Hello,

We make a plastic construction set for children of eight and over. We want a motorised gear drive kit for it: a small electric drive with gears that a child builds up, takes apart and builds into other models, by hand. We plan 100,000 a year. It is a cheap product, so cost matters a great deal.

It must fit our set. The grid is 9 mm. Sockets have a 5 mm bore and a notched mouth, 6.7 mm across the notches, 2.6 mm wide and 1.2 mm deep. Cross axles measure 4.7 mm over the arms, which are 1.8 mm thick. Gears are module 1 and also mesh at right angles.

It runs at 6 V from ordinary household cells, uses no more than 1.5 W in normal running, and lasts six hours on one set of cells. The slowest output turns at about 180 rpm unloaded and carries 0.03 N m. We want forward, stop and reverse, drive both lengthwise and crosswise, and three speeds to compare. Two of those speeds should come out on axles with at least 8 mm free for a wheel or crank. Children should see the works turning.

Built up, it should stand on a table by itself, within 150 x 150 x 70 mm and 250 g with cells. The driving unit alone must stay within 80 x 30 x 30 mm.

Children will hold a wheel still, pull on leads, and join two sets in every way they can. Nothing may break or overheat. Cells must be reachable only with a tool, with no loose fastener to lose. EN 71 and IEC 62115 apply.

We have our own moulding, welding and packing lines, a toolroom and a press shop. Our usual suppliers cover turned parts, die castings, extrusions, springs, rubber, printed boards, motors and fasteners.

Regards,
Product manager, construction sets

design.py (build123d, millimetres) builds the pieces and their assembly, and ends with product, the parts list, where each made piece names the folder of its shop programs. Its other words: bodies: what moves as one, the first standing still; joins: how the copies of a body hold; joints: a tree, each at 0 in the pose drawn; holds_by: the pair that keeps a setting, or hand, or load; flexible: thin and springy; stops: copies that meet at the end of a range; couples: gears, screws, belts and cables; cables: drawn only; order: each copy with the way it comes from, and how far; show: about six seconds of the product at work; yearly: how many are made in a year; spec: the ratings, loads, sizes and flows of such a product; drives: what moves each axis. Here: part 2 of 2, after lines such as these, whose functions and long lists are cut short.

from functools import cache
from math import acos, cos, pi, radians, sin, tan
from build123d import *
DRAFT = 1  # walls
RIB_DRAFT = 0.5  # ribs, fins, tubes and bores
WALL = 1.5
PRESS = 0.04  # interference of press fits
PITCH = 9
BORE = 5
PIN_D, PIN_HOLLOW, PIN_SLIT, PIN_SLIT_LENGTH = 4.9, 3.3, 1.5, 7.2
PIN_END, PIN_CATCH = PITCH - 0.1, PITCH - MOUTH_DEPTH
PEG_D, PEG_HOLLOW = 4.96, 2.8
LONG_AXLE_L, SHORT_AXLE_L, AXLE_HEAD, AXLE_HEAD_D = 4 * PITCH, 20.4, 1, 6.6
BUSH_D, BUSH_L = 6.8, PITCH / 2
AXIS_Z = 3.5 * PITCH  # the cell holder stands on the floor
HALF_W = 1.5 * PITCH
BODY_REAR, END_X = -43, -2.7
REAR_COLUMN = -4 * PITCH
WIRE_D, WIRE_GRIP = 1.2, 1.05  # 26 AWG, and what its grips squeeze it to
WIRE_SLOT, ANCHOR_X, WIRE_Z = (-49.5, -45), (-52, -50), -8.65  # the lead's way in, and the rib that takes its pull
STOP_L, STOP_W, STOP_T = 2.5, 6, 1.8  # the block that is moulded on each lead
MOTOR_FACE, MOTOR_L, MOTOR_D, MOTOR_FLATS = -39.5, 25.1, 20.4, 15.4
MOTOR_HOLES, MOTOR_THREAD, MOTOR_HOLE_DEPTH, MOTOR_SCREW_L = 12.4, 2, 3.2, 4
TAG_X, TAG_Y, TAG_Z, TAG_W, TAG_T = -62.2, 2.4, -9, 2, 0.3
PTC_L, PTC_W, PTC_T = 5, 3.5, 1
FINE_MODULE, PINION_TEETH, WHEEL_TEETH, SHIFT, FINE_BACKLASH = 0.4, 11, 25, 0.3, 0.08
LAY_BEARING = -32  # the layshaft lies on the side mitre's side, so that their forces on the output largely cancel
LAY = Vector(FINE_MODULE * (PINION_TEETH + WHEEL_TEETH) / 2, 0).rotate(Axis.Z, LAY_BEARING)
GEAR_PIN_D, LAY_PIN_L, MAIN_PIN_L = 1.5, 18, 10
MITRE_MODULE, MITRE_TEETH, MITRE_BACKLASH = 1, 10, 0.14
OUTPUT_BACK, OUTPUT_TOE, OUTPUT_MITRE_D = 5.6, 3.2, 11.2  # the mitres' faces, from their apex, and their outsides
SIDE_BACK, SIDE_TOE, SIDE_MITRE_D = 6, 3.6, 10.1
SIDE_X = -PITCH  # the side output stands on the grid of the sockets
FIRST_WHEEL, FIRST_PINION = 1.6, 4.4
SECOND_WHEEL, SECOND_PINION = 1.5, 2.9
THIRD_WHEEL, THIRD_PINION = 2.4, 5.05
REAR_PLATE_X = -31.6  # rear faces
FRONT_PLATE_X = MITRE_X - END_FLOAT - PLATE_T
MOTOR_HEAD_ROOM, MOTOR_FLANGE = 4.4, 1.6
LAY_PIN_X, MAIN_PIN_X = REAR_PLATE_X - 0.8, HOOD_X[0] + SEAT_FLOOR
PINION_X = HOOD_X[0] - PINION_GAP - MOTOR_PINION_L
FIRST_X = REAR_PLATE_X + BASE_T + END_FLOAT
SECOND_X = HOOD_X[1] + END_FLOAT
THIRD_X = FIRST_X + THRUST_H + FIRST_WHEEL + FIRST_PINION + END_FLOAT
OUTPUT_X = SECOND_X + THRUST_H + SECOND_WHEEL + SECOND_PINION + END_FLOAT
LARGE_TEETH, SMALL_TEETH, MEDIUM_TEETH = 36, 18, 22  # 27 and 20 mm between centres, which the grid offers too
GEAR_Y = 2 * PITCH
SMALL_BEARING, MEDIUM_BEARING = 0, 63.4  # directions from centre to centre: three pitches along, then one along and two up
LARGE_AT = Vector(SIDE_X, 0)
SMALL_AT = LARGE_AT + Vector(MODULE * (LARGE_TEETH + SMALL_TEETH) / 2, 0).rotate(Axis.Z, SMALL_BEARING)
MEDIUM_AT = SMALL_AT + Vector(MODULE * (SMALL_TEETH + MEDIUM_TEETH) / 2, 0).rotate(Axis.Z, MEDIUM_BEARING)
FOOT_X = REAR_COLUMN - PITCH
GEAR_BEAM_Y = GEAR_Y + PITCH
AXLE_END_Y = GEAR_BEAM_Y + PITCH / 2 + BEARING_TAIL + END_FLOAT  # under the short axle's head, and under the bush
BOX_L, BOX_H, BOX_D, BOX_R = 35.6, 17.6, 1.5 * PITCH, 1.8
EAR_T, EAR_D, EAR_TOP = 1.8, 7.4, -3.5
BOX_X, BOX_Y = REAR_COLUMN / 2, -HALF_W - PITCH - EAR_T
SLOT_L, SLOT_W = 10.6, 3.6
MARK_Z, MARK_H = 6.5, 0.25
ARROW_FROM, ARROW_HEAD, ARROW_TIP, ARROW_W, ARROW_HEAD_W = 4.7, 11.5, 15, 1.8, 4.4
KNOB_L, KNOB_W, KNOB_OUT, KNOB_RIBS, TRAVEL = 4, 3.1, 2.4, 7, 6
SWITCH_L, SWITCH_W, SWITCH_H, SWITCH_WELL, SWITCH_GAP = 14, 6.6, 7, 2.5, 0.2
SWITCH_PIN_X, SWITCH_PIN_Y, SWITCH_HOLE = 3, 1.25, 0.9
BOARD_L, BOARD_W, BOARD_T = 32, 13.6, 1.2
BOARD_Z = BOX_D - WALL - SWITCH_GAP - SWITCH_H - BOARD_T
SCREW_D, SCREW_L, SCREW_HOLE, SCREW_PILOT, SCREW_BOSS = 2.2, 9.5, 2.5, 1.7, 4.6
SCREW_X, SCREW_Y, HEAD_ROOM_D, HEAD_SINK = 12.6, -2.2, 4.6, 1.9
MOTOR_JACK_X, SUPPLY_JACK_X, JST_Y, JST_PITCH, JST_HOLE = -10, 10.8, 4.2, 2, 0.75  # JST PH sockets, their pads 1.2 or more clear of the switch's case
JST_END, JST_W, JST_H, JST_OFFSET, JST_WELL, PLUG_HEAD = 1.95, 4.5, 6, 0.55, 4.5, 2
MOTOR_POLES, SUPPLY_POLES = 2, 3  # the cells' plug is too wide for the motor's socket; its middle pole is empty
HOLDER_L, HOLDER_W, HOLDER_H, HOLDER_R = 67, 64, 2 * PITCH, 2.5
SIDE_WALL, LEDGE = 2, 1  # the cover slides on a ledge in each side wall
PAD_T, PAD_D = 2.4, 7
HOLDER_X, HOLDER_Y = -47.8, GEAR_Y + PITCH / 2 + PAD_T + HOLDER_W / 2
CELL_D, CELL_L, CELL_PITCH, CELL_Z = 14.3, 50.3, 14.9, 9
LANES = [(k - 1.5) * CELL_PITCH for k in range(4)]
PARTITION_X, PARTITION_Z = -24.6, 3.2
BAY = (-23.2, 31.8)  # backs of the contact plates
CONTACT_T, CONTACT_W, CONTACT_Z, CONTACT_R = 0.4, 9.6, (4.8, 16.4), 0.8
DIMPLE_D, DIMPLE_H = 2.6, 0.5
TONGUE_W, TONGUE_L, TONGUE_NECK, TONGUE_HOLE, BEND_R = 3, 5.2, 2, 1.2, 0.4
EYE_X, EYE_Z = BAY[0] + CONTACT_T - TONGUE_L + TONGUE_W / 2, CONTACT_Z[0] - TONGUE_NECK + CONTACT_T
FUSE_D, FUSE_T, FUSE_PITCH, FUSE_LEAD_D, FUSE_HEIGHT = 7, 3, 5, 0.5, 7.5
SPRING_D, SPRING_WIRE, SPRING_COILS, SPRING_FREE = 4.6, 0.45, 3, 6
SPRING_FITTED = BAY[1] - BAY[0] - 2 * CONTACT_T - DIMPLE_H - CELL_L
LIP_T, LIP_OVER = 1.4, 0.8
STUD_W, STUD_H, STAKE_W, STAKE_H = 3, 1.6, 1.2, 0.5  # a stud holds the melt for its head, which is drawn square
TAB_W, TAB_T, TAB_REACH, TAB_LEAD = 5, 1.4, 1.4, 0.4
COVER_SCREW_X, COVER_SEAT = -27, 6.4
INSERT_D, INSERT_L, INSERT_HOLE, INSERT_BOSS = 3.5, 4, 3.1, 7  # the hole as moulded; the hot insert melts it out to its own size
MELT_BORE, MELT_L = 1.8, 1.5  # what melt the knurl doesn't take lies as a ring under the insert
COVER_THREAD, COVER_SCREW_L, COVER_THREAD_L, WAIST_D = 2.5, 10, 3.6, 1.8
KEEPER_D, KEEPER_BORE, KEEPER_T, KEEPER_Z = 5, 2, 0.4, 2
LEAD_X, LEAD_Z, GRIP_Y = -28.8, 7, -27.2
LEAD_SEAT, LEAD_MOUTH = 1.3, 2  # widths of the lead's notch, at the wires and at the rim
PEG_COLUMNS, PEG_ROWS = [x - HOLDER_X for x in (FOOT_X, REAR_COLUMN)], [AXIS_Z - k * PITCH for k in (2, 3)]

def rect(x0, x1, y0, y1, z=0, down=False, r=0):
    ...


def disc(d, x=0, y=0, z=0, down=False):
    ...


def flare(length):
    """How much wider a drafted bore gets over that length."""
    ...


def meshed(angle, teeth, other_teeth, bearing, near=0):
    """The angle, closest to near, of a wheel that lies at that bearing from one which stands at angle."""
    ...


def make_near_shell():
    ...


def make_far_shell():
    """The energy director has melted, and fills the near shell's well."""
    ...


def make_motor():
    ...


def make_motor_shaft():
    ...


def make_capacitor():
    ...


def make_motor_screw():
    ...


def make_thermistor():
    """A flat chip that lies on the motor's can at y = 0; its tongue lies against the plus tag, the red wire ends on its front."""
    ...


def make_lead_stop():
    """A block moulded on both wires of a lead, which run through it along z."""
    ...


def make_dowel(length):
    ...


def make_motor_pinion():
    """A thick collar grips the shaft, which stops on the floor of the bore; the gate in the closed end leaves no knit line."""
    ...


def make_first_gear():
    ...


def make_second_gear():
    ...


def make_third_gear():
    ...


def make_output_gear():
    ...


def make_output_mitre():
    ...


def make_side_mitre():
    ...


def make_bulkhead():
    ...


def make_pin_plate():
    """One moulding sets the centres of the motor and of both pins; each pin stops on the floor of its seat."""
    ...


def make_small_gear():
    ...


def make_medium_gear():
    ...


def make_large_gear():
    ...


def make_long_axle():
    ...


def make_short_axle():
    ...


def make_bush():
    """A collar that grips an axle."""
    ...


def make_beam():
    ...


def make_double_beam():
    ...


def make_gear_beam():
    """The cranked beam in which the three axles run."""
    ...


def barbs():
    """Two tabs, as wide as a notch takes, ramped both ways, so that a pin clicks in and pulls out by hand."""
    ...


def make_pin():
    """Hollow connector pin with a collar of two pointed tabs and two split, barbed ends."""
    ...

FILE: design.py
@cache
def peg(barb_count):
    """Half a pin for the set's socket, from z = 0 up: plain, or split with one barb toward +X or one on each leg."""
    tip, root = (PEG_D - flare(PIN_END)) / 2, PIN_END - PIN_SLIT_LENGTH
    with BuildPart() as stud:
        if barb_count:
            add(barbs())
        if barb_count == 1:
            split(bisect_by=Plane.YZ)
        with BuildSketch(Plane.XZ):
            Polygon((0, 0), (PEG_D / 2, 0), (tip, PIN_END - 0.5), (PIN_D / 2 - 0.2, PIN_END), (0, PIN_END), align=None)
        revolve(axis=Axis.Z)
        extrude(disc(PEG_HOLLOW, z=PIN_END, down=True), PIN_END - 0.3, taper=RIB_DRAFT, mode=Mode.SUBTRACT)
        if barb_count:
            with BuildSketch(Plane.XZ) as slit:
                half, top = PIN_SLIT / 2, (PIN_SLIT + flare(PITCH)) / 2
                Polygon((-half, root), (half, root), (top, PITCH), (-top, PITCH), align=None)
                fillet(slit.vertices().group_by(Axis.Y)[0], 0.6)
            extrude(amount=BORE, both=True, mode=Mode.SUBTRACT)
    return stud.part


# ---------------------------------------------------------------- switch box

def pole_span(poles):
    """From the first pin of a JST PH socket to its last."""
    return (poles - 1) * JST_PITCH


SCREWS = [(-SCREW_X, SCREW_Y), (SCREW_X, SCREW_Y)]
SWITCH_PINS = [(k * SWITCH_PIN_X, y) for y in (-SWITCH_PIN_Y, SWITCH_PIN_Y) for k in (-1, 0, 1)]
JACKS = [(MOTOR_JACK_X, MOTOR_POLES), (SUPPLY_JACK_X, SUPPLY_POLES)]
JST_PINS = [(x - pole_span(poles) / 2 + k * JST_PITCH, JST_Y) for x, poles in JACKS for k in range(poles)]


@cache
def make_switch_box():
    half_l, half_h = BOX_L / 2, BOX_H / 2
    lean = MARK_Z * tan(radians(RIB_DRAFT))
    with BuildPart() as box:
        extrude(rect(-half_l, half_l, -half_h, half_h, r=BOX_R), BOX_D, taper=RIB_DRAFT)
        fillet(box.edges().group_by(Axis.Z)[-1], 0.3)
        # raised arrows for the two directions, a bar for off, and a bar on the end
        with BuildSketch(Plane.XZ.offset(lean - half_h - MARK_H)):
            with Locations((0, MARK_Z)):
                Rectangle(ARROW_W, 7.2)
            for side in (-1, 1):
                with Locations((side * (ARROW_FROM + ARROW_HEAD) / 2, MARK_Z)):
                    Rectangle(ARROW_HEAD - ARROW_FROM, ARROW_W)
                Polygon(*[(side * ARROW_HEAD, MARK_Z - side * ARROW_HEAD_W / 2), (side * ARROW_TIP, MARK_Z), (side * ARROW_HEAD, MARK_Z + side * ARROW_HEAD_W / 2)], align=None)
        extrude(amount=1)
        with BuildSketch(Plane.YZ.offset(half_l - lean + MARK_H)):
            with Locations((0.4, MARK_Z + 1.5)):
                Rectangle(4.2, 1.5)
            with Locations((0.4, MARK_Z + 1)):
                Rectangle(6.8, 0.5)
        extrude(amount=-1)
        extrude(rect(WALL - half_l, half_l - WALL, WALL - half_h, half_h - WALL, r=0.6), BOX_D - WALL, taper=RIB_DRAFT, mode=Mode.SUBTRACT)
        extrude(rect(-SLOT_L / 2, SLOT_L / 2, -SLOT_W / 2, SLOT_W / 2, BOX_D - WALL), WALL, mode=Mode.SUBTRACT)
        # screw bosses that carry the board, tied to the end walls
        for x, y in SCREWS:
            extrude(disc(SCREW_BOSS, x, y, BOX_D - WALL, True), SWITCH_H + SWITCH_GAP, taper=RIB_DRAFT)
            extrude(rect(x, x / SCREW_X * (half_l - 1), y - 1.3, y + 1.3, BOX_D - WALL, True), SWITCH_H + SWITCH_GAP, taper=RIB_DRAFT)
            extrude(disc(SCREW_PILOT, x, y), BOX_D - WALL, mode=Mode.SUBTRACT)
    return box.part


@cache
def make_box_back():
    """Lid of the switch box, with two pegs for the beam."""
    half_l, half_h = BOX_L / 2 - WALL - 0.1, BOX_H / 2 - WALL - 0.1
    with BuildPart() as lid:
        extrude(rect(-half_l, half_l, -half_h, half_h, r=0.6), WALL, taper=DRAFT)
        for x, y in SCREWS:
            extrude(disc(HEAD_ROOM_D + 2, x, y, WALL), BOARD_Z - WALL, taper=DRAFT)
            extrude(disc(HEAD_ROOM_D, x, y), HEAD_SINK, taper=DRAFT, mode=Mode.SUBTRACT)
            extrude(disc(SCREW_HOLE, x, y, BOARD_Z, True), BOARD_Z, taper=RIB_DRAFT, mode=Mode.SUBTRACT)
        for x, poles in JACKS:
            half, y = pole_span(poles) / 2 + JST_END, JST_Y - JST_OFFSET
            extrude(rect(x - half - 0.25, x + half + 0.25, y - JST_W / 2 - 0.25, y + JST_W / 2 + 0.25), WALL, mode=Mode.SUBTRACT)
        for x in (-PITCH, PITCH):
            extrude(rect(x - EAR_D / 2, x + EAR_D / 2, -PITCH - EAR_D / 2, EAR_TOP, down=True, r=EAR_D / 2 - 0.2), EAR_T, taper=DRAFT)
            with Locations(Pos(x, -PITCH, -EAR_T) * Rot(X=180)):
                add(peg(2))
    return lid.part


def make_board():
    """The bare switch board."""
    with BuildPart() as board:
        with BuildSketch():
            RectangleRounded(BOARD_L, BOARD_W, 1)
            for places, d in ((SCREWS, SCREW_HOLE), (SWITCH_PINS, SWITCH_HOLE), (JST_PINS, JST_HOLE)):
                with Locations(*places):
                    Circle(d / 2, mode=Mode.SUBTRACT)
        extrude(amount=BOARD_T)
    return board.part


def make_switch():
    with BuildPart() as switch:
        extrude(rect(-SWITCH_L / 2, SWITCH_L / 2, -SWITCH_W / 2, SWITCH_W / 2, r=0.4), SWITCH_H)
        half_l, half_w = (KNOB_L + TRAVEL) / 2, KNOB_W / 2 + 0.05
        extrude(rect(-half_l, half_l, -half_w, half_w, SWITCH_H, True), SWITCH_WELL, mode=Mode.SUBTRACT)
        for x, y in SWITCH_PINS:
            extrude(disc(SWITCH_HOLE - 0.2, x, y, down=True), BOARD_T + 1)
    return switch.part


def make_slider():
    length = SWITCH_WELL + SWITCH_GAP + WALL + KNOB_OUT
    with BuildPart() as slider:
        extrude(rect(-KNOB_L / 2, KNOB_L / 2, -KNOB_W / 2, KNOB_W / 2), length)
        with BuildSketch(Plane.XZ):
            with Locations((0, length)):
                with GridLocations(KNOB_L / KNOB_RIBS, 0, KNOB_RIBS - 1, 1):
                    Rectangle(0.3, 0.3, rotation=45)
        extrude(amount=KNOB_W, both=True, mode=Mode.SUBTRACT)
    return slider.part


def ph_socket(poles):
    """A JST PH socket with its keyway."""
    pin = pole_span(poles) / 2
    half = pin + JST_END
    with BuildPart() as socket:
        extrude(rect(-half, half, JST_OFFSET - JST_W / 2, JST_OFFSET + JST_W / 2), JST_H)
        extrude(rect(0.5 - half, half - 0.5, JST_OFFSET - JST_W / 2 + 0.5, JST_OFFSET + JST_W / 2 - 0.5, JST_H, True), JST_WELL, mode=Mode.SUBTRACT)
        extrude(rect(0.5 - pin, pin - 0.5, -JST_W, 0, JST_H, True), JST_WELL, mode=Mode.SUBTRACT)
        for k in range(poles):
            extrude(disc(JST_HOLE - 0.2, k * JST_PITCH - pin, down=True), BOARD_T + 1.5)
    return socket.part


def ph_plug(poles):
    """A JST PH plug, drawn as it sits in its socket."""
    pin = pole_span(poles) / 2
    half = pin + JST_END
    with BuildPart() as plug:
        extrude(rect(-half, half, JST_OFFSET - JST_W / 2, JST_OFFSET + JST_W / 2, JST_H), PLUG_HEAD)
        extrude(rect(0.49 - half, half - 0.49, JST_OFFSET - JST_W / 2 + 0.49, JST_OFFSET + JST_W / 2 - 0.49, JST_H, True), JST_WELL)
        extrude(rect(0.55 - pin, pin - 0.55, JST_OFFSET - JST_W / 2, 0, JST_H, True), JST_WELL)
    return plug.part


def make_socket():
    return ph_socket(MOTOR_POLES)  # JST B2B-PH-K


def make_plug():
    return ph_plug(MOTOR_POLES)  # JST PHR-2


def make_supply_socket():
    return ph_socket(SUPPLY_POLES)  # JST B3B-PH-K


def make_supply_plug():
    return ph_plug(SUPPLY_POLES)  # JST PHR-3


def make_box_screw():
    with BuildPart() as screw:
        with BuildSketch(Plane.XZ):
            Polygon((0, -SCREW_L), (0.2, -SCREW_L), (SCREW_D / 2, 1.76 - SCREW_L), (SCREW_D / 2, 0), (2.1, 0), (2.1, 1.06), (1.4, 1.83), (0, 1.83), align=None)
        revolve(axis=Axis.Z)
        with Locations((0, 0, 1.83)):
            Box(2.2, 0.5, 2, mode=Mode.SUBTRACT)
            Box(0.5, 2.2, 2, mode=Mode.SUBTRACT)
    return screw.part


# ---------------------------------------------------------------- cell holder
# It is open downward; the cover closes it at z = 0.

BAY_HALF_W = HOLDER_W / 2 - SIDE_WALL
COVER_HALF_W = BAY_HALF_W + LEDGE
ROOF_Z = HOLDER_H - WALL
# each contact plate: the end of the bay that it lies at, its middle and its width
PLATES = [(0, LANES[0], CONTACT_W), (0, 0, CONTACT_W + CELL_PITCH), (0, LANES[3], CONTACT_W), (1, -CELL_PITCH, CONTACT_W + CELL_PITCH), (1, CELL_PITCH, CONTACT_W + CELL_PITCH)]


def cover_gap():
    """The cover's bed: a rebate in both side walls, which runs out over one end wall, so that the cover slides in flat."""
    with BuildPart() as gap:
        extrude(rect(-HOLDER_L / 2 - 1.5, HOLDER_L / 2 - WALL, -COVER_HALF_W, COVER_HALF_W, r=HOLDER_R - WALL), WALL, taper=RIB_DRAFT)
    return gap.part


def tab_windows():
    with BuildPart() as windows:
        with Locations(*[(HOLDER_L / 2 - WALL / 2, y, WALL + TAB_T / 2) for y in (-CELL_PITCH, CELL_PITCH)]):
            Box(WALL + 0.3, TAB_W + 0.4, TAB_T + 0.2)
    return windows.part


def lead_notch():
    """Open to the rim, so that the lead goes in with its stop and plug on; the wires are pressed past its neck into their seat."""
    with BuildPart() as notch:
        with BuildSketch(Plane.XZ.offset((HOLDER_W - SIDE_WALL) / 2)):
            with Locations((LEAD_X, LEAD_Z)):
                SlotOverall(2 * LEAD_SEAT, LEAD_SEAT, rotation=90)
            with Locations((LEAD_X, 0)):
                Rectangle(WIRE_GRIP, LEAD_Z, align=(Align.CENTER, Align.MIN))
                Trapezoid(LEAD_MOUTH, 1, 60, align=(Align.CENTER, Align.MIN))
        extrude(amount=SIDE_WALL / 2 + 0.3, both=True)
    return notch.part


def collared_peg(barb_count):
    with BuildPart() as stud:
        extrude(disc(PAD_D, z=-PAD_T - 0.5), PAD_T + 0.5, taper=DRAFT)
        add(peg(barb_count))
        extrude(disc(PEG_HOLLOW - 0.2, z=0.3, down=True), PAD_T + 0.3, taper=RIB_DRAFT, mode=Mode.SUBTRACT)
    return stud.part


def saddle(x):
    with BuildPart() as rib:
        extrude(rect(x - 0.6, x + 0.6, -BAY_HALF_W - 0.5, BAY_HALF_W + 0.5, ROOF_Z, True), 5, taper=DRAFT)
        with Locations(*[(x, y, CELL_Z) for y in LANES]):
            Cylinder(CELL_D / 2 + 0.15, 3, rotation=(0, 90, 0), mode=Mode.SUBTRACT)
    return rib.part


@cache
def holder_body():
    half_l, half_w, deep = HOLDER_L / 2, HOLDER_W / 2, ROOF_Z - PARTITION_Z
    with BuildPart() as holder:
        extrude(rect(-half_l, half_l, -half_w, half_w, r=HOLDER_R), HOLDER_H, taper=RIB_DRAFT)
        fillet(holder.edges().group_by(Axis.Z)[-1], 1.5)
        extrude(rect(WALL - half_l, half_l - WALL, -BAY_HALF_W, BAY_HALF_W, r=HOLDER_R - WALL), ROOF_Z, taper=RIB_DRAFT, mode=Mode.SUBTRACT)
        add(cover_gap(), mode=Mode.SUBTRACT)
        # the partition and the far end carry T-slots for the contact plates
        for x0, x1 in ((PARTITION_X, BAY[0] + LIP_T + 0.2), (BAY[1] - LIP_T - 0.2, half_l - 0.7)):
            extrude(rect(x0, x1, -BAY_HALF_W - 0.5, BAY_HALF_W + 0.5, ROOF_Z, True), deep, taper=RIB_DRAFT)
        for end, y, width in PLATES:
            back, way = BAY[end], 1 - 2 * end
            extrude(rect(back - way * 0.12, back + way * (CONTACT_T + 0.16), y - width / 2 - 0.16, y + width / 2 + 0.16, PARTITION_Z), deep, taper=RIB_DRAFT, mode=Mode.SUBTRACT)
            extrude(rect(back + way * 0.1, back + way * 3, y - width / 2 + LIP_OVER, y + width / 2 - LIP_OVER, PARTITION_Z), deep, taper=RIB_DRAFT, mode=Mode.SUBTRACT)
        for x in (-10, 18):
            add(saddle(x))
        # boss for the cover screw's insert
        extrude(disc(INSERT_BOSS, COVER_SCREW_X, 0, ROOF_Z, True), ROOF_Z - COVER_SEAT, taper=RIB_DRAFT)
        extrude(rect(1 - half_l, COVER_SCREW_X, -0.6, 0.6, ROOF_Z, True), ROOF_Z - LEAD_Z - 1.2, taper=RIB_DRAFT)
        extrude(disc(INSERT_HOLE, COVER_SCREW_X, 0, COVER_SEAT), ROOF_Z - COVER_SEAT, taper=RIB_DRAFT, mode=Mode.SUBTRACT)
        # windows for the cover's tabs, and the notch for the lead
        add(tab_windows(), mode=Mode.SUBTRACT)
        add(lead_notch(), mode=Mode.SUBTRACT)
        # the lead's stop lies between that wall and a slotted rib, which pinches both wires
        extrude(rect(1 - half_l, PARTITION_X + 0.5, GRIP_Y, GRIP_Y + WALL, ROOF_Z, True), ROOF_Z - LEAD_Z + 2.2, taper=RIB_DRAFT)
        extrude(rect(LEAD_X - WIRE_GRIP / 2, LEAD_X + WIRE_GRIP / 2, GRIP_Y - 0.5, GRIP_Y + WALL + 0.5, LEAD_Z + WIRE_D + 0.1, True), 4, taper=-RIB_DRAFT, mode=Mode.SUBTRACT)
        # four pegs for the double beam, each on a collar; the upper ones, which the weight pulls on, are barbed
        for z, barb_count in zip(PEG_ROWS, (1, 0)):
            with Locations(*[Pos(x, -half_w - PAD_T, z) * Rot(X=90) * Rot(Z=90) for x in PEG_COLUMNS]):
                add(collared_peg(barb_count))
    return holder.part


SLOT_ENDS = [(BAY[end], 1 - 2 * end, y + side * width / 2, side) for end, y, width in PLATES for side in (-1, 1)]


def holder_blank():
    """The holder as it leaves the mould, with studs beside the ends of the slots."""
    with BuildPart() as holder:
        add(holder_body())
        for back, way, edge, side in SLOT_ENDS:
            extrude(rect(back + way * 0.2, back + way * LIP_T, edge + side * 0.3, edge + side * (0.3 + STUD_W), PARTITION_Z, True), STUD_H, taper=DRAFT)
    return holder.part


@cache
def make_cell_holder():
    """The insert is melted in, and the studs are melted down into heads that close the slots under the contact plates."""
    with BuildPart() as holder:
        add(holder_body())
        extrude(disc(INSERT_D, COVER_SCREW_X, 0, COVER_SEAT), INSERT_L, mode=Mode.SUBTRACT)
        extrude(disc(INSERT_D, COVER_SCREW_X, 0, COVER_SEAT + INSERT_L), MELT_L)
        extrude(disc(MELT_BORE, COVER_SCREW_X, 0, COVER_SEAT + INSERT_L), MELT_L, mode=Mode.SUBTRACT)
        for back, way, edge, side in SLOT_ENDS:
            extrude(rect(back - way * 0.3, back + way * (CONTACT_T + 0.3), edge - side * STAKE_W, edge + side * 0.3, PARTITION_Z), CONTACT_Z[0] - PARTITION_Z)
            extrude(rect(back - way * 0.3, back + way * LIP_T, edge - side * STAKE_W, edge + side * (0.3 + STUD_W), PARTITION_Z, True), STAKE_H)
    return holder.part


def screw_cheeks():
    with BuildPart() as cheeks:
        extrude(rect(COVER_SCREW_X - 1.9, COVER_SCREW_X + 1.9, -3.8, 3.8, WALL), COVER_SEAT - WALL, taper=RIB_DRAFT)
        extrude(disc(KEEPER_D - PRESS, COVER_SCREW_X, 0, WALL), KEEPER_Z + KEEPER_T - WALL, mode=Mode.SUBTRACT)
        extrude(disc(KEEPER_D - PRESS, COVER_SCREW_X, 0, KEEPER_Z + KEEPER_T), COVER_SEAT, taper=-DRAFT, mode=Mode.SUBTRACT)
    return cheeks.part


@cache
def make_cell_cover():
    end, half_w = HOLDER_L / 2 - WALL - 0.15, COVER_HALF_W - 0.15
    tip, top = end + TAB_REACH, WALL + TAB_T
    with BuildPart() as cover:
        extrude(rect(-HOLDER_L / 2, end, -half_w, half_w, WALL, True, 1.2), WALL, taper=DRAFT)
        # tabs, chamfered above and below
        for y in (-CELL_PITCH, CELL_PITCH):
            with BuildSketch(Plane.XZ.offset(-y)):
                Polygon((end - 4, WALL), (tip - 0.6, WALL), (tip, WALL + TAB_LEAD), (tip, top - TAB_LEAD), (tip - 0.6, top), (end - 4, top), align=None)
            extrude(amount=TAB_W / 2, both=True)
        # two cheeks hold the washer and bear on the insert's boss; the screw's thread draws back between them
        add(screw_cheeks())
        extrude(disc(KEEPER_D + 1, COVER_SCREW_X, 0, WALL), KEEPER_Z - WALL, taper=DRAFT)
        with Locations(Pos(COVER_SCREW_X, 0, 0) * Rot(X=180)):
            CounterSinkHole(1.35, 2.9, counter_sink_angle=90)
        # thumb grooves
        with Locations((-8, 0, 0)):
            with GridLocations(2.4, 0, 6, 1):
                Box(1.2, 16, 0.6, mode=Mode.SUBTRACT)
    return cover.part


def dimple(x, y):
    """The raised side and the hollow of a contact's dimple."""
    with BuildPart() as bump:
        with Locations((x, y, CONTACT_T + DIMPLE_H / 2)):
            Cone(DIMPLE_D / 2 + DIMPLE_H, DIMPLE_D / 2, DIMPLE_H)
    return bump.part, bump.part.moved(Pos(Z=-CONTACT_T))


def make_bridge_contact():
    """Lies flat, with the cells' axis at y = 0 and the cover toward -y."""
    half = (CONTACT_W + CELL_PITCH) / 2
    with BuildPart() as plate:
        extrude(rect(-half, half, CONTACT_Z[0] - CELL_Z, CONTACT_Z[1] - CELL_Z, r=CONTACT_R), CONTACT_T)
        for x in (-CELL_PITCH / 2, CELL_PITCH / 2):
            bump, hollow = dimple(x, 0)
            add(bump)
            add(hollow, mode=Mode.SUBTRACT)
    return plate.part


def make_end_contact():
    """As the bridge, for one cell, with a solder tongue bent back under the partition."""
    low, outer = CONTACT_Z[0] - TONGUE_NECK - CELL_Z, BEND_R + CONTACT_T
    with BuildPart() as plate:
        extrude(rect(-CONTACT_W / 2, CONTACT_W / 2, low + TONGUE_NECK, CONTACT_Z[1] - CELL_Z, r=CONTACT_R), CONTACT_T)
        with BuildSketch(Plane.YZ) as side:
            Polygon((low, CONTACT_T - TONGUE_L), (low + CONTACT_T, CONTACT_T - TONGUE_L), (low + CONTACT_T, 0), (low + TONGUE_NECK, 0), (low + TONGUE_NECK, CONTACT_T), (low, CONTACT_T), align=None)
            fillet(side.vertices().sort_by_distance((low, CONTACT_T))[0], outer)
            fillet(side.vertices().sort_by_distance((low + CONTACT_T, 0))[0], BEND_R)
        extrude(amount=TONGUE_W / 2, both=True)
        fillet(plate.edges().filter_by(Axis.Y).group_by(Axis.Z)[0], CONTACT_R)
        fillet([e for e in plate.edges().filter_by(Axis.Z) if abs(e.center().Y - low - TONGUE_NECK) < 0.01 and abs(e.center().X) < TONGUE_W], BEND_R)
        with Locations((0, low, CONTACT_T - TONGUE_L + TONGUE_W / 2)):
            Cylinder(TONGUE_HOLE / 2, 2, rotation=(90, 0, 0), mode=Mode.SUBTRACT)
        bump, hollow = dimple(0, 0)
        add(bump)
        add(hollow, mode=Mode.SUBTRACT)
    return plate.part


def make_contact_spring():
    with BuildPart() as spring:
        with BuildSketch():
            Circle(SPRING_D / 2)
            Circle(SPRING_D / 2 - SPRING_WIRE, mode=Mode.SUBTRACT)
        extrude(amount=SPRING_FITTED)
    return spring.part


def make_cell():
    with BuildPart() as cell:
        extrude(disc(CELL_D), CELL_L - 1.2)
        chamfer(cell.edges().filter_by(GeomType.CIRCLE), 0.45)
        extrude(disc(5.1), CELL_L)
    return cell.part


def make_fuse():
    """A coated disc on two leads; the first lead stands on the origin."""
    with BuildPart() as fuse:
        with Locations((0, FUSE_PITCH / 2, FUSE_HEIGHT)):
            Cylinder(FUSE_D / 2, FUSE_T, rotation=(0, 90, 0))
        fillet(fuse.edges().filter_by(GeomType.CIRCLE), 0.9)
        for y in (0, FUSE_PITCH):
            extrude(disc(FUSE_LEAD_D, 0, y, -2 * CONTACT_T), FUSE_HEIGHT)
    return fuse.part


def make_screw_keeper():
    """The screw's thread is wound through it once; then it closes round the waist, and the screw stays in the cover."""
    with BuildPart() as washer:
        extrude(disc(KEEPER_D), KEEPER_T)
        extrude(disc(KEEPER_BORE), KEEPER_T, mode=Mode.SUBTRACT)
    return washer.part


def make_insert():
    with BuildPart() as insert:
        extrude(disc(INSERT_D, down=True), INSERT_L)
        extrude(disc(COVER_THREAD, down=True), INSERT_L, mode=Mode.SUBTRACT)
    return insert.part


def make_cover_screw():
    """A captive screw: its waist slides 4 mm in the washer, and its thread leaves the insert after 3.7."""
    r, waist, tip, neck = COVER_THREAD / 2, WAIST_D / 2, -COVER_SCREW_L, COVER_THREAD_L - COVER_SCREW_L
    with BuildPart() as screw:
        with BuildSketch(Plane.XZ):
            Polygon((0, tip), (r - 0.35, tip), (r, tip + 0.35), (r, neck), (waist, neck), (waist, waist - 2.8), (2.8, 0), (0, 0), align=None)
        revolve(axis=Axis.Z)
        with BuildSketch():
            RegularPolygon(0.75, 6, major_radius=False)
        extrude(amount=-1.1, mode=Mode.SUBTRACT)
    return screw.part


# ---------------------------------------------------------------- places

def across(x, y, z, angle=0):
    """A place whose z points to the viewer; z is measured from the motor's axis."""
    return Pos(x, y, AXIS_Z + z) * Plane.XZ.location * Rot(Z=angle)


def along(x, off=Vector(), angle=0):
    """A place whose z runs along the motor's axis, or off beside it."""
    return Pos(x, off.X, AXIS_Z + off.Y) * Plane.YZ.location * Rot(Z=angle)


BOX = across(BOX_X, BOX_Y, 0)
HOLDER = Pos(HOLDER_X, HOLDER_Y, 0)

def in_bay(end, y, out=0):
    """A place at one end of the cells' bay whose z points along the cells."""
    way = 1 - 2 * end
    return HOLDER * Plane((BAY[end] + way * out, y, CELL_Z), x_dir=(0, way, 0), z_dir=(way, 0, 0)).location


MINUS_ENDS = [(1 - k % 2, y) for k, y in enumerate(LANES)]  # the cells lie head to tail
FUSE_Y = LANES[0] + (TONGUE_HOLE - FUSE_LEAD_D) / 2 - 0.02  # its lead lies against the side of the plus contact's eye

# Every gear is turned into mesh with its neighbour, starting from the small gear.
SMALL_ANGLE = 10  # sets a tooth of the side mitre square to the output mitre, which drops onto it
MEDIUM_ANGLE = meshed(SMALL_ANGLE, SMALL_TEETH, MEDIUM_TEETH, MEDIUM_BEARING, 103)
LARGE_ANGLE = meshed(SMALL_ANGLE, SMALL_TEETH, LARGE_TEETH, SMALL_BEARING + 180, 180)
OUTPUT_ANGLE = meshed(LARGE_ANGLE, MITRE_TEETH, MITRE_TEETH, 180)
THIRD_ANGLE = meshed(OUTPUT_ANGLE, WHEEL_TEETH, PINION_TEETH, LAY_BEARING)
SECOND_ANGLE = meshed(THIRD_ANGLE, WHEEL_TEETH, PINION_TEETH, LAY_BEARING + 180)
FIRST_ANGLE = meshed(SECOND_ANGLE, WHEEL_TEETH, PINION_TEETH, LAY_BEARING)
ROTOR_ANGLE = meshed(FIRST_ANGLE, WHEEL_TEETH, PINION_TEETH, LAY_BEARING + 180)

if __name__ == "__main__":
    long_axle, pin, lead_stop = make_long_axle(), make_pin(), make_lead_stop()
    box_screw = make_box_screw()
    bridge, end_contact, spring, cell = make_bridge_contact(), make_end_contact(), make_contact_spring(), make_cell()
    motor_jack, supply_jack = (BOX * Pos(x, JST_Y, BOARD_Z) * Rot(X=180) for x, _ in JACKS)
    assembly = Compound(children=[
        across(0, 0, 0) * make_near_shell(),  # Near shell-1
        across(0, 0, 0) * Rot(X=180) * make_far_shell(),  # Far shell-1
        along(MOTOR_FACE) * make_motor(),  # Motor-1
        along(MOTOR_FACE) * make_motor_shaft(),  # Motor shaft-1
        across(TAG_X - TAG_W / 2 - 0.25, 0, TAG_Z) * make_capacitor(),  # Capacitor-1
        along(TAG_X, Vector(TAG_Y, -MOTOR_FLATS / 2)) * make_thermistor(),  # Thermistor-1
        along(ANCHOR_X[0] - STOP_L, Vector(0, WIRE_Z)) * lead_stop,  # Lead stop-1
        along(MOTOR_FACE + MOTOR_FLANGE, Vector(-MOTOR_HOLES / 2, 0)) * make_motor_screw(),  # Motor screw-1
        along(PINION_X, angle=ROTOR_ANGLE) * make_motor_pinion(),  # Motor pinion-1
        along(FRONT_PLATE_X) * make_bulkhead(),  # Bulkhead-1
        along(REAR_PLATE_X) * make_pin_plate(),  # Pin plate-1
        along(LAY_PIN_X, LAY) * make_dowel(LAY_PIN_L),  # Lay pin-1
        along(MAIN_PIN_X) * make_dowel(MAIN_PIN_L),  # Main pin-1
        along(FIRST_X, LAY, FIRST_ANGLE) * make_first_gear(),  # First gear-1
        along(SECOND_X, angle=SECOND_ANGLE) * make_second_gear(),  # Second gear-1
        along(THIRD_X, LAY, THIRD_ANGLE) * make_third_gear(),  # Third gear-1
        along(OUTPUT_X, angle=OUTPUT_ANGLE) * make_output_gear(),  # Output gear-1
        along(SIDE_X - OUTPUT_BACK, angle=OUTPUT_ANGLE) * make_output_mitre(),  # Output mitre-1
        across(SIDE_X, SIDE_BACK, 0, LARGE_ANGLE) * make_side_mitre(),  # Side mitre-1
        across(LARGE_AT.X, GEAR_Y, LARGE_AT.Y, LARGE_ANGLE) * make_large_gear(),  # Large gear-1
        across(SMALL_AT.X, GEAR_Y, SMALL_AT.Y, SMALL_ANGLE) * make_small_gear(),  # Small gear-1
        across(MEDIUM_AT.X, GEAR_Y, MEDIUM_AT.Y, MEDIUM_ANGLE) * make_medium_gear(),  # Medium gear-1
        across(LARGE_AT.X, SIDE_BACK + LONG_AXLE_L, LARGE_AT.Y, LARGE_ANGLE) * long_axle,  # Long axle-1
        across(MEDIUM_AT.X, AXLE_END_Y - SHORT_AXLE_L + LONG_AXLE_L, MEDIUM_AT.Y, MEDIUM_ANGLE) * long_axle,  # Long axle-2
        across(SMALL_AT.X, AXLE_END_Y, SMALL_AT.Y, SMALL_ANGLE) * make_short_axle(),  # Short axle-1
        across(MEDIUM_AT.X, AXLE_END_Y + BUSH_L / 2, MEDIUM_AT.Y, MEDIUM_ANGLE) * make_bush(),  # Bush-1
        across(BOX_X, -2 * PITCH, -PITCH) * make_beam(),  # Beam-1
        across(REAR_COLUMN - PITCH / 2, GEAR_Y, -PITCH, 90) * make_double_beam(),  # Double beam-1
        across(0, GEAR_BEAM_Y, 0) * make_gear_beam(),  # Gear beam-1
        *[across(x, -HALF_W, -PITCH) * pin for x in (0, REAR_COLUMN)],  # Pin
        *[across(REAR_COLUMN, HALF_W, z) * pin for z in (PITCH, 0, -PITCH)],  # Pin
        *[across(FOOT_X, HALF_W + PITCH, z) * pin for z in (0, -PITCH)],  # Pin
        BOX * make_switch_box(),  # Switch box-1
        BOX * make_box_back(),  # Box back-1
        BOX * Pos(Z=BOARD_Z) * make_board(),  # Board-1
        BOX * Pos(Z=BOARD_Z + BOARD_T) * make_switch(),  # Switch-1
        BOX * Pos(-TRAVEL / 2, 0, BOX_D - WALL - SWITCH_GAP - SWITCH_WELL) * make_slider(),  # Slider-1
        motor_jack * make_socket(),  # Socket-1
        motor_jack * make_plug(),  # Plug-1
        supply_jack * make_supply_socket(),  # Supply socket-1
        supply_jack * make_supply_plug(),  # Supply plug-1
        *[BOX * Pos(x, y, HEAD_SINK) * Rot(X=180) * box_screw for x, y in SCREWS],  # Box screw
        HOLDER * make_cell_holder(),  # Cell holder-1
        HOLDER * make_cell_cover(),  # Cell cover-1
        HOLDER * Pos(COVER_SCREW_X, 0, COVER_SEAT) * Rot(X=180) * make_insert(),  # Insert-1
        HOLDER * Pos(COVER_SCREW_X, 0, 0.1) * Rot(X=180) * make_cover_screw(),  # Cover screw-1
        HOLDER * Pos(COVER_SCREW_X, 0, KEEPER_Z) * make_screw_keeper(),  # Retaining washer-1
        HOLDER * Pos(LEAD_X, 0.1 - BAY_HALF_W, LEAD_Z) * Rot(X=-90) * Rot(Z=90) * lead_stop,  # Lead stop-2
        HOLDER * Pos(EYE_X, FUSE_Y, EYE_Z) * make_fuse(),  # Fuse-1
        *[in_bay(end, y) * bridge for end, y, width in PLATES if width > CONTACT_W],  # Bridge contact
        *[in_bay(end, y) * end_contact for end, y, width in PLATES if width == CONTACT_W],  # End contact
        *[in_bay(end, y, CONTACT_T) * spring for end, y in MINUS_ENDS],  # Contact spring
        *[in_bay(end, y, CONTACT_T + SPRING_FITTED) * cell for end, y in MINUS_ENDS],  # Cell
    ])


# ---------------------------------------------------------------- product

def made(name, material, finish, **flags):
    return {name: {"folder": name.lower().replace(" ", "_"), "material": material, "finish": finish, **flags}}


def spot(x, y, z):
    return [x, y, AXIS_Z + z]


def hinge(name, at, axis):
    return {"name": name, "type": "hinge", "on": "frame", "moves": name, "at": at, "axis": axis}


def copies(name, *numbers):
    return [f"{name}-{k}" for k in numbers]


def put(what, way=None, travel=0):
    step = {"put": what if isinstance(what, list) else [what]}
    return step | {"from": way, "travel": travel} if way else step


def wire(colour, *points):
    """A 26 AWG wire through points, each measured from the motor's axis, with its direction."""
    return {"d": WIRE_D, "finish": f"{colour} plastic", "through": [["frame", spot(*at), list(way)] for at, way in points]}


def lane_x(lane):
    """Where a wire goes down past the beam's end; lane 0 is the innermost."""
    return BODY_REAR - (lane + 1) * LANE_PITCH


def from_plug(jack_x, poles, k, lane):
    """A wire's way from the first or the last pole of its plug, along the gap behind the switch box and down."""
    x, y = BOX_X + jack_x + (0.5 - k) * pole_span(poles), BOX_Y - BOARD_Z + JST_H + PLUG_HEAD
    z, drop = JST_Y - JST_OFFSET, LANE_PITCH * (3 - lane)
    bend = [((x - 1.7, y + 4, z - 0.2 * drop), (-1, 1, -0.12 * drop)), ((x - 6, GAP_Y, z - 0.7 * drop), (-1, 0, -0.12 * drop))]
    return [((x, y, z), Y), *bend, ((-39, GAP_Y, z - drop), BACK_X), ((lane_x(lane), GAP_Y, -8), BACK_Z)]


def motor_wire(colour, k):
    """It turns up through the slot and runs through the stop; the first ends on the thermistor, the second on the minus tag."""
    y, x = (0.5 - k) * WIRE_D, WIRE_SLOT[1] - WIRE_D
    end = ((TAG_X + TAG_W / 2, -TAG_Y, TAG_Z), (-0.9, -0.4, 0)) if k else ((TAG_X + TAG_W / 2 + PTC_L, y, WIRE_Z), BACK_X)
    return wire(
        colour, *from_plug(MOTOR_JACK_X, MOTOR_POLES, k, 2 + k), ((lane_x(2 + k), -6, -18.6 + k * LANE_PITCH), Y), ((x, y, -12.4), Z),
        ((ANCHOR_X[1], y, WIRE_Z), BACK_X), ((ANCHOR_X[0] - STOP_L, y, WIRE_Z), BACK_X), end)


def cell_wire(colour, k):
    """The first ends on the fuse, the second passes the insert's boss to the minus contact."""
    x, z, wall = HOLDER_X + LEAD_X, LEAD_Z - AXIS_Z + (k - 0.5) * WIRE_D, HOLDER_Y - HOLDER_W / 2
    channel = HOLDER_X - HOLDER_L / 2 + WALL + 0.8
    inside = [((channel, HOLDER_Y - 6, z), Y), ((channel, HOLDER_Y + 6, z), Y)] if k else []
    end = (HOLDER_X + EYE_X, HOLDER_Y + (LANES[3] if k else FUSE_Y + FUSE_PITCH), EYE_Z - AXIS_Z)
    return wire(
        colour, *from_plug(SUPPLY_JACK_X, SUPPLY_POLES, k, k), ((lane_x(k), -6, -20.5), Y), ((-58 - k, 12 - 1.2 * k, -23), (-0.8, 0.6, -0.1)),
        ((x + 5, wall - 6 - k, z), (-0.95, 0.3, 0)), ((x, wall, z), Y), ((x, HOLDER_Y + GRIP_Y + WALL, z), Y), *inside, (end, (0.5, 0.6, -0.6)))


GAP_Y, LANE_PITCH = -14.2, 1.3  # the wires run between the switch box and the housing
SPRING_PLATES = ["Bridge contact-2", "Bridge contact-1", "Bridge contact-3", "End contact-2"]
SOCKETS, PLUGS = ["Socket-1", "Supply socket-1"], ["Plug-1", "Supply plug-1"]
ACETAL, CLEAR_LIME, LIME, GRAPHITE = "acetal (POM)", "#b5d630 translucent plastic", "#b7d332 plastic", "#3a3b40 plastic"
X, Y, Z, BACK_X, BACK_Y, BACK_Z = (1, 0, 0), (0, 1, 0), (0, 0, 1), (-1, 0, 0), (0, -1, 0), (0, 0, -1)
STAGE = WHEEL_TEETH / PINION_TEETH
SWITCH = "slide switch DPDT on-off-on, 6 V 1 A, with detents and ribbed knob"
MOTOR = "brushed DC motor, size 130, 6 V 2.8 W, 4800 rpm, 4.3 mN m and 0.46 A at stall, with knurled shaft"

product = {
    "name": "Motorised gear drive of a construction set",
    "yearly": 100000,
    "pieces": {
        **made("Near shell", "ABS", CLEAR_LIME),  # the clear grade, MABS
        **made("Far shell", "ABS", CLEAR_LIME, set=True),
        **made("Bulkhead", "PA6", "white plastic"),
        **made("Pin plate", "PA6", "white plastic"),
        **made("Motor pinion", ACETAL, "white plastic"),
        **made("First gear", ACETAL, "white plastic"),
        **made("Second gear", ACETAL, "white plastic"),
        **made("Third gear", ACETAL, "white plastic"),
        **made("Output gear", ACETAL, "white plastic"),
        **made("Output mitre", ACETAL, "white plastic"),
        **made("Side mitre", ACETAL, "white plastic"),
        **made("Large gear", ACETAL, GRAPHITE),
        **made("Small gear", ACETAL, GRAPHITE),
        **made("Medium gear", ACETAL, GRAPHITE),
        **made("Long axle", ACETAL, "black plastic"),
        **made("Short axle", ACETAL, "black plastic"),
        **made("Bush", ACETAL, "black plastic"),
        **made("Beam", "ABS", "#9cc225 plastic"),
        **made("Double beam", "ABS", "#9cc225 plastic"),
        **made("Gear beam", "ABS", "black plastic"),
        **made("Pin", ACETAL, "#3d55d8 plastic"),
        **made("Switch box", "ABS", LIME),
        **made("Box back", "ABS", LIME),
        **made("Board", "FR4", "green"),
        **made("Cell holder", "ABS", LIME, set=True),
        **made("Cell cover", "ABS", LIME),
        **made("Bridge contact", "steel DC01", "nickel"),  # the plates are rigid; the coil springs press
        **made("End contact", "steel DC01", "nickel"),
        **made("Contact spring", "stainless steel 304", "nickel"),
        "Motor": {"bought": MOTOR, "finish": "zinc steel", "material": "steel", "grams": 23, "threads": [
            {"male": False, "d": MOTOR_THREAD, "pitch": 0.4, "from": [x, 0, 0], "to": [x, 0, -MOTOR_HOLE_DEPTH]} for x in (-MOTOR_HOLES / 2, MOTOR_HOLES / 2)]},
        "Motor shaft": {"bought": MOTOR, "finish": "steel", "material": "steel", "grams": 1},
        "Capacitor": {"bought": "axial ceramic capacitor 100 nF 50 V", "finish": "#d9a441 plastic", "grams": 0.1},
        "Thermistor": {"bought": "PTC motor protector chip, self-resetting, 16 V, 0.6 ohm, holds 0.35 A at 23 C and 0.22 A at 55 C, trips on 0.4 A at 65 C", "finish": "#d9a441 plastic", "grams": 0.1},
        "Lead stop": {"bought": "moulded strain relief of a twin lead, 26 AWG, holds 70 N", "finish": "black plastic", "material": "PVC", "grams": 0.03},
        "Motor screw": {"bought": "ISO7045 M2x4"},
        "Lay pin": {"bought": "ISO2338 1.5x18"},
        "Main pin": {"bought": "ISO2338 1.5x10"},
        "Switch": {"bought": SWITCH, "finish": "nickel", "grams": 1.5},
        "Slider": {"bought": SWITCH, "finish": "black plastic", "grams": 0.1},
        "Socket": {"bought": "socket JST B2B-PH-K, 2 poles, 2 A", "finish": "white plastic", "material": "PA6", "grams": 0.1},
        "Plug": {"bought": "plug JST PHR-2 with crimp contacts, 2 A", "finish": "white plastic", "material": "PA6", "grams": 0.1},
        "Supply socket": {"bought": "socket JST B3B-PH-K, 3 poles, 2 A", "finish": "white plastic", "material": "PA6", "grams": 0.15},
        "Supply plug": {"bought": "plug JST PHR-3 with crimp contacts in poles 1 and 3, 2 A", "finish": "white plastic", "material": "PA6", "grams": 0.15},
        "Box screw": {"bought": "TAPPING 2.2x9.5"},
        "Insert": {"bought": "INSERT M2.5x4"},
        "Cover screw": {"bought": "captive countersunk screw M2.5x10 with a waist of 1.8", "finish": "blackened steel", "material": "steel", "grams": 0.4, "threads": [
            {"male": True, "d": COVER_THREAD, "pitch": 0.45, "from": [0, 0, COVER_THREAD_L - COVER_SCREW_L], "to": [0, 0, -COVER_SCREW_L]}]},
        "Retaining washer": {"bought": "retaining washer for M2.5, nylon, 5 x 2 x 0.4", "finish": "white plastic", "material": "PA6", "grams": 0.01, "flexible": True},
        "Fuse": {"bought": "resettable PTC fuse, radial, 16 V, holds 0.75 A", "finish": "#d9a441 plastic", "grams": 0.3},
        "Cell": {"bought": "CELL AA", "grams": 23},
    },
    "bodies": {
        "frame": ["Near shell-1", "Far shell-1"],
        "rotor": ["Motor shaft-1", "Motor pinion-1"],
        "first gear": ["First gear-1"],
        "second gear": ["Second gear-1"],
        "third gear": ["Third gear-1"],
        "output": ["Output gear-1", "Output mitre-1"],
        "large gear": ["Large gear-1", "Long axle-1", "Side mitre-1"],
        "small gear": ["Small gear-1", "Short axle-1"],
        "medium gear": ["Medium gear-1", "Long axle-2", "Bush-1"],
        "slider": ["Slider-1"],
    },
    "joins": [
        ["Near shell-1", "Far shell-1", "weld"],  # ultrasonic; the energy director collapses by 0.3
        ["Motor pinion-1", "Motor shaft-1", "press"],  # the shaft's knurl is drawn smooth
        # each of these is pressed onto a floor or a shoulder
        ["Lay pin-1", "Pin plate-1", "press"],
        ["Lay pin-1", "Bulkhead-1", "press"],
        ["Main pin-1", "Pin plate-1", "press"],  # its other end runs in the output gear
        ["Bulkhead-1", "Pin plate-1", "press"],
        ["Output mitre-1", "Output gear-1", "press"],
        ["Capacitor-1", "Motor-1", "solder"],
        ["Thermistor-1", "Motor-1", "solder"],
        # the set is built again and again: a cross carries the torque, and the pads in each bore hold it by friction
        *[["Long axle-1", piece, "press"] for piece in ("Side mitre-1", "Large gear-1")],
        *[["Long axle-2", piece, "press"] for piece in ("Medium gear-1", "Bush-1")],
        ["Short axle-1", "Small gear-1", "press"],
        # barbs are ramped both ways; a pin lets go at about 10 N
        *[[f"Pin-{k}", piece, "snap"] for k in (1, 2) for piece in ("Near shell-1", "Beam-1")],
        *[[f"Pin-{k}", piece, "snap"] for k in (3, 4, 5) for piece in ("Far shell-1", "Double beam-1")],
        *[[f"Pin-{k}", piece, "snap"] for k in (6, 7) for piece in ("Double beam-1", "Gear beam-1")],
        ["Box back-1", "Beam-1", "snap"],
        ["Cell holder-1", "Double beam-1", "snap"],
        ["Switch-1", "Board-1", "solder"],
        *[[socket, "Board-1", "solder"] for socket in SOCKETS],
        *[[plug, socket, "press"] for plug, socket in zip(PLUGS, SOCKETS)],  # the plugs' detents are left off
        ["Insert-1", "Cell holder-1", "press"],  # melted into the smaller hole of the blank; its knurl is drawn smooth
        ["Retaining washer-1", "Cell cover-1", "press"],  # needed only until the screw is in; its head and thread then keep both on the cover
        *[["Cell holder-1", plate, "stake"] for plate in ["End contact-1", *SPRING_PLATES]],
        ["Fuse-1", "End contact-1", "solder"],
        *[[f"Contact spring-{k}", plate, "solder"] for k, plate in enumerate(SPRING_PLATES, 1)],
    ],
    "joints": [
        hinge("output", spot(END_X - WALL / 2, 0, 0), X),
        hinge("third gear", spot(THIRD_X + THIRD_WHEEL, LAY.X, LAY.Y), X),
        hinge("second gear", spot(SECOND_X + SECOND_WHEEL, 0, 0), X),
        hinge("first gear", spot(FIRST_X + FIRST_WHEEL, LAY.X, LAY.Y), X),
        hinge("rotor", spot(MOTOR_FACE, 0, 0), X),
        hinge("large gear", spot(LARGE_AT.X, GEAR_BEAM_Y, LARGE_AT.Y), BACK_Y),
        hinge("small gear", spot(SMALL_AT.X, GEAR_BEAM_Y, SMALL_AT.Y), BACK_Y),
        hinge("medium gear", spot(MEDIUM_AT.X, GEAR_BEAM_Y, MEDIUM_AT.Y), BACK_Y),
        {"name": "switch", "type": "slide", "on": "frame", "moves": "slider", "at": spot(BOX_X - TRAVEL / 2, BOX_Y - BOX_D + WALL + 1, 0), "axis": X, "range": [0, TRAVEL], "holds_by": ["Slider-1", "Switch-1"]},
    ],
    "stops": [{"joint": "switch", "at": at, "between": ["Slider-1", "Switch-1"]} for at in (0, TRAVEL)],
    "couples": [
        {"follows": "third gear", "drive": "output", "ratio": -STAGE, "between": ["Third gear-1", "Output gear-1"]},
        {"follows": "second gear", "drive": "third gear", "ratio": -STAGE, "between": ["Second gear-1", "Third gear-1"]},
        {"follows": "first gear", "drive": "second gear", "ratio": -STAGE, "between": ["First gear-1", "Second gear-1"]},
        {"follows": "rotor", "drive": "first gear", "ratio": -STAGE, "between": ["Motor pinion-1", "First gear-1"]},
        {"follows": "large gear", "drive": "output", "ratio": -1, "between": ["Side mitre-1", "Output mitre-1"]},
        {"follows": "small gear", "drive": "large gear", "ratio": -LARGE_TEETH / SMALL_TEETH, "between": ["Small gear-1", "Large gear-1"]},
        {"follows": "medium gear", "drive": "small gear", "ratio": -SMALL_TEETH / MEDIUM_TEETH, "between": ["Medium gear-1", "Small gear-1"]},
    ],
    # 4800 rpm through 26.7:1 give 180 rpm. On cells and through both PTCs the motor stalls at 0.4 A and 3.7 mN m.
    # Greased (friction 0.1), 78% of that reaches the in-line socket and 67% the large gear: 0.077 and 0.066 N m.
    # The axles of the large and the medium gear stand 10 mm out behind the gear beam and the bush, to take a wheel or crank.
    "drives": [{"joint": "output", "by": ["Motor-1", "Motor shaft-1"], "rated": 0.03, "peak": 0.065, "speed": 1080, "brake": False}],
    # Supply: one rail of 6 V from four AA cells in series; 0.03 A free, 0.2 A loaded, 0.46 A stalled at most.
    # Cells -> Fuse-1 in the holder -> first pair of wires -> Supply plug-1 -> reversing switch on the board -> Plug-1 -> second pair -> Thermistor-1 -> motor.
    # The fuse trips on a short circuit. The thermistor lies on the motor's can, and trips on a stall once that has warmed to 65 C.
    # A pull on either lead ends at its stop, which bears on the holder's wall or on the housing's rib.
    # The switch's middle position opens both poles and is the stop. There is no brake, encoder, sensor or fan.
    "cables": [cell_wire("red", 0), cell_wire("black", 1), motor_wire("red", 0), motor_wire("black", 1)],
    "order": [
        {"group": "motor", "steps": [
            put(["Motor-1", "Motor shaft-1"]), put("Motor pinion-1", X, 8), put("Capacitor-1", BACK_X, 8), put("Thermistor-1", BACK_Z, 6)]},
        # motor and reducer make one rigid cassette; every pin, tooth, journal and thrust face gets silicone grease, 0.2 g in all
        {"group": "train", "steps": [
            put("Pin plate-1"), put(["Lay pin-1", "Main pin-1"], X, 18), put("@motor", BACK_X, 14), put("Motor screw-1", X, 28),
            put("First gear-1", X, 18), put("Second gear-1", X, 14), put("Third gear-1", X, 12), put("Output gear-1", X, 10),
            put("Bulkhead-1", X, 10), put("Output mitre-1", X, 8)]},
        {"group": "board", "steps": [put("Board-1"), put(SOCKETS, Y, 8), put(["Switch-1", "Slider-1"], BACK_Y, 8)]},
        {"group": "switch box", "steps": [
            put("Switch box-1"), put("@board", Y, 22), put("Box back-1", Y, 10), put(copies("Box screw", 1, 2), Y, 14), put(PLUGS, Y, 12)]},
        *[{"group": f"contact {k}", "steps": [put(plate), put(f"Contact spring-{k}", BACK_X if MINUS_ENDS[k - 1][0] else X, 6)]} for k, plate in enumerate(SPRING_PLATES, 1)],
        {"group": "fused contact", "steps": [put("End contact-1"), put("Fuse-1", Z, 8)]},
        {"group": "cover", "steps": [put("Cell cover-1"), put("Retaining washer-1", Z, 6)]},
        {"group": "cell holder", "steps": [
            put("Cell holder-1"), put("Insert-1", BACK_Z, 12), put("@fused contact", BACK_Z, 20), *[put(f"@contact {k}", BACK_Z, 20) for k in (1, 2, 3, 4)],
            put("Lead stop-2", BACK_Z, 12), put(copies("Cell", 1, 2, 3, 4), BACK_Z, 20),
            {"put": ["@cover"], "path": [[-TAB_REACH - 0.1, 0, 0], [0, 0, -10]]}, put("Cover screw-1", BACK_Z, 12)]},
        # the far shell lies on its back; all goes into it from above, and meshes in view before the near shell closes it
        put("Far shell-1"), put("Side mitre-1", BACK_Y, 16), put("@train", BACK_Y, 28), put("Lead stop-1", BACK_Y, 16), put("Near shell-1", BACK_Y, 20),
        put(copies("Pin", 1, 2), BACK_Y, 12), put("Beam-1", BACK_Y, 12), put("@switch box", BACK_Y, 14),
        put(copies("Pin", 3, 4, 5), Y, 12), put("Double beam-1", Y, 12), put(copies("Pin", 6, 7), Y, 12), put("Gear beam-1", Y, 12),
        put("Large gear-1", X, 45), put("Long axle-1", Y, 30),
        put("Small gear-1", BACK_Y, 12), put("Short axle-1", Y, 22),
        put("Medium gear-1", BACK_Y, 12), put("Long axle-2", Y, 22), put("Bush-1", Y, 18),
        put("@cell holder", Y, 20),
    ],
    "show": [
        {"move": {"output": 270}, "seconds": 2.2, "steady": True},
        {"move": {"switch": TRAVEL / 2}, "seconds": 0.4},
        {"move": {"switch": TRAVEL}, "seconds": 0.4},
        {"move": {"output": 0}, "seconds": 2.2, "steady": True},
        {"move": {"switch": 0}, "seconds": 0.6},
    ],
    "spec": {
        "grams": 180,
        "volts": 6,
        "watts": 1.5,
        "loads": [{"joint": "output", "newton_metres": 0.03}],
    },
}
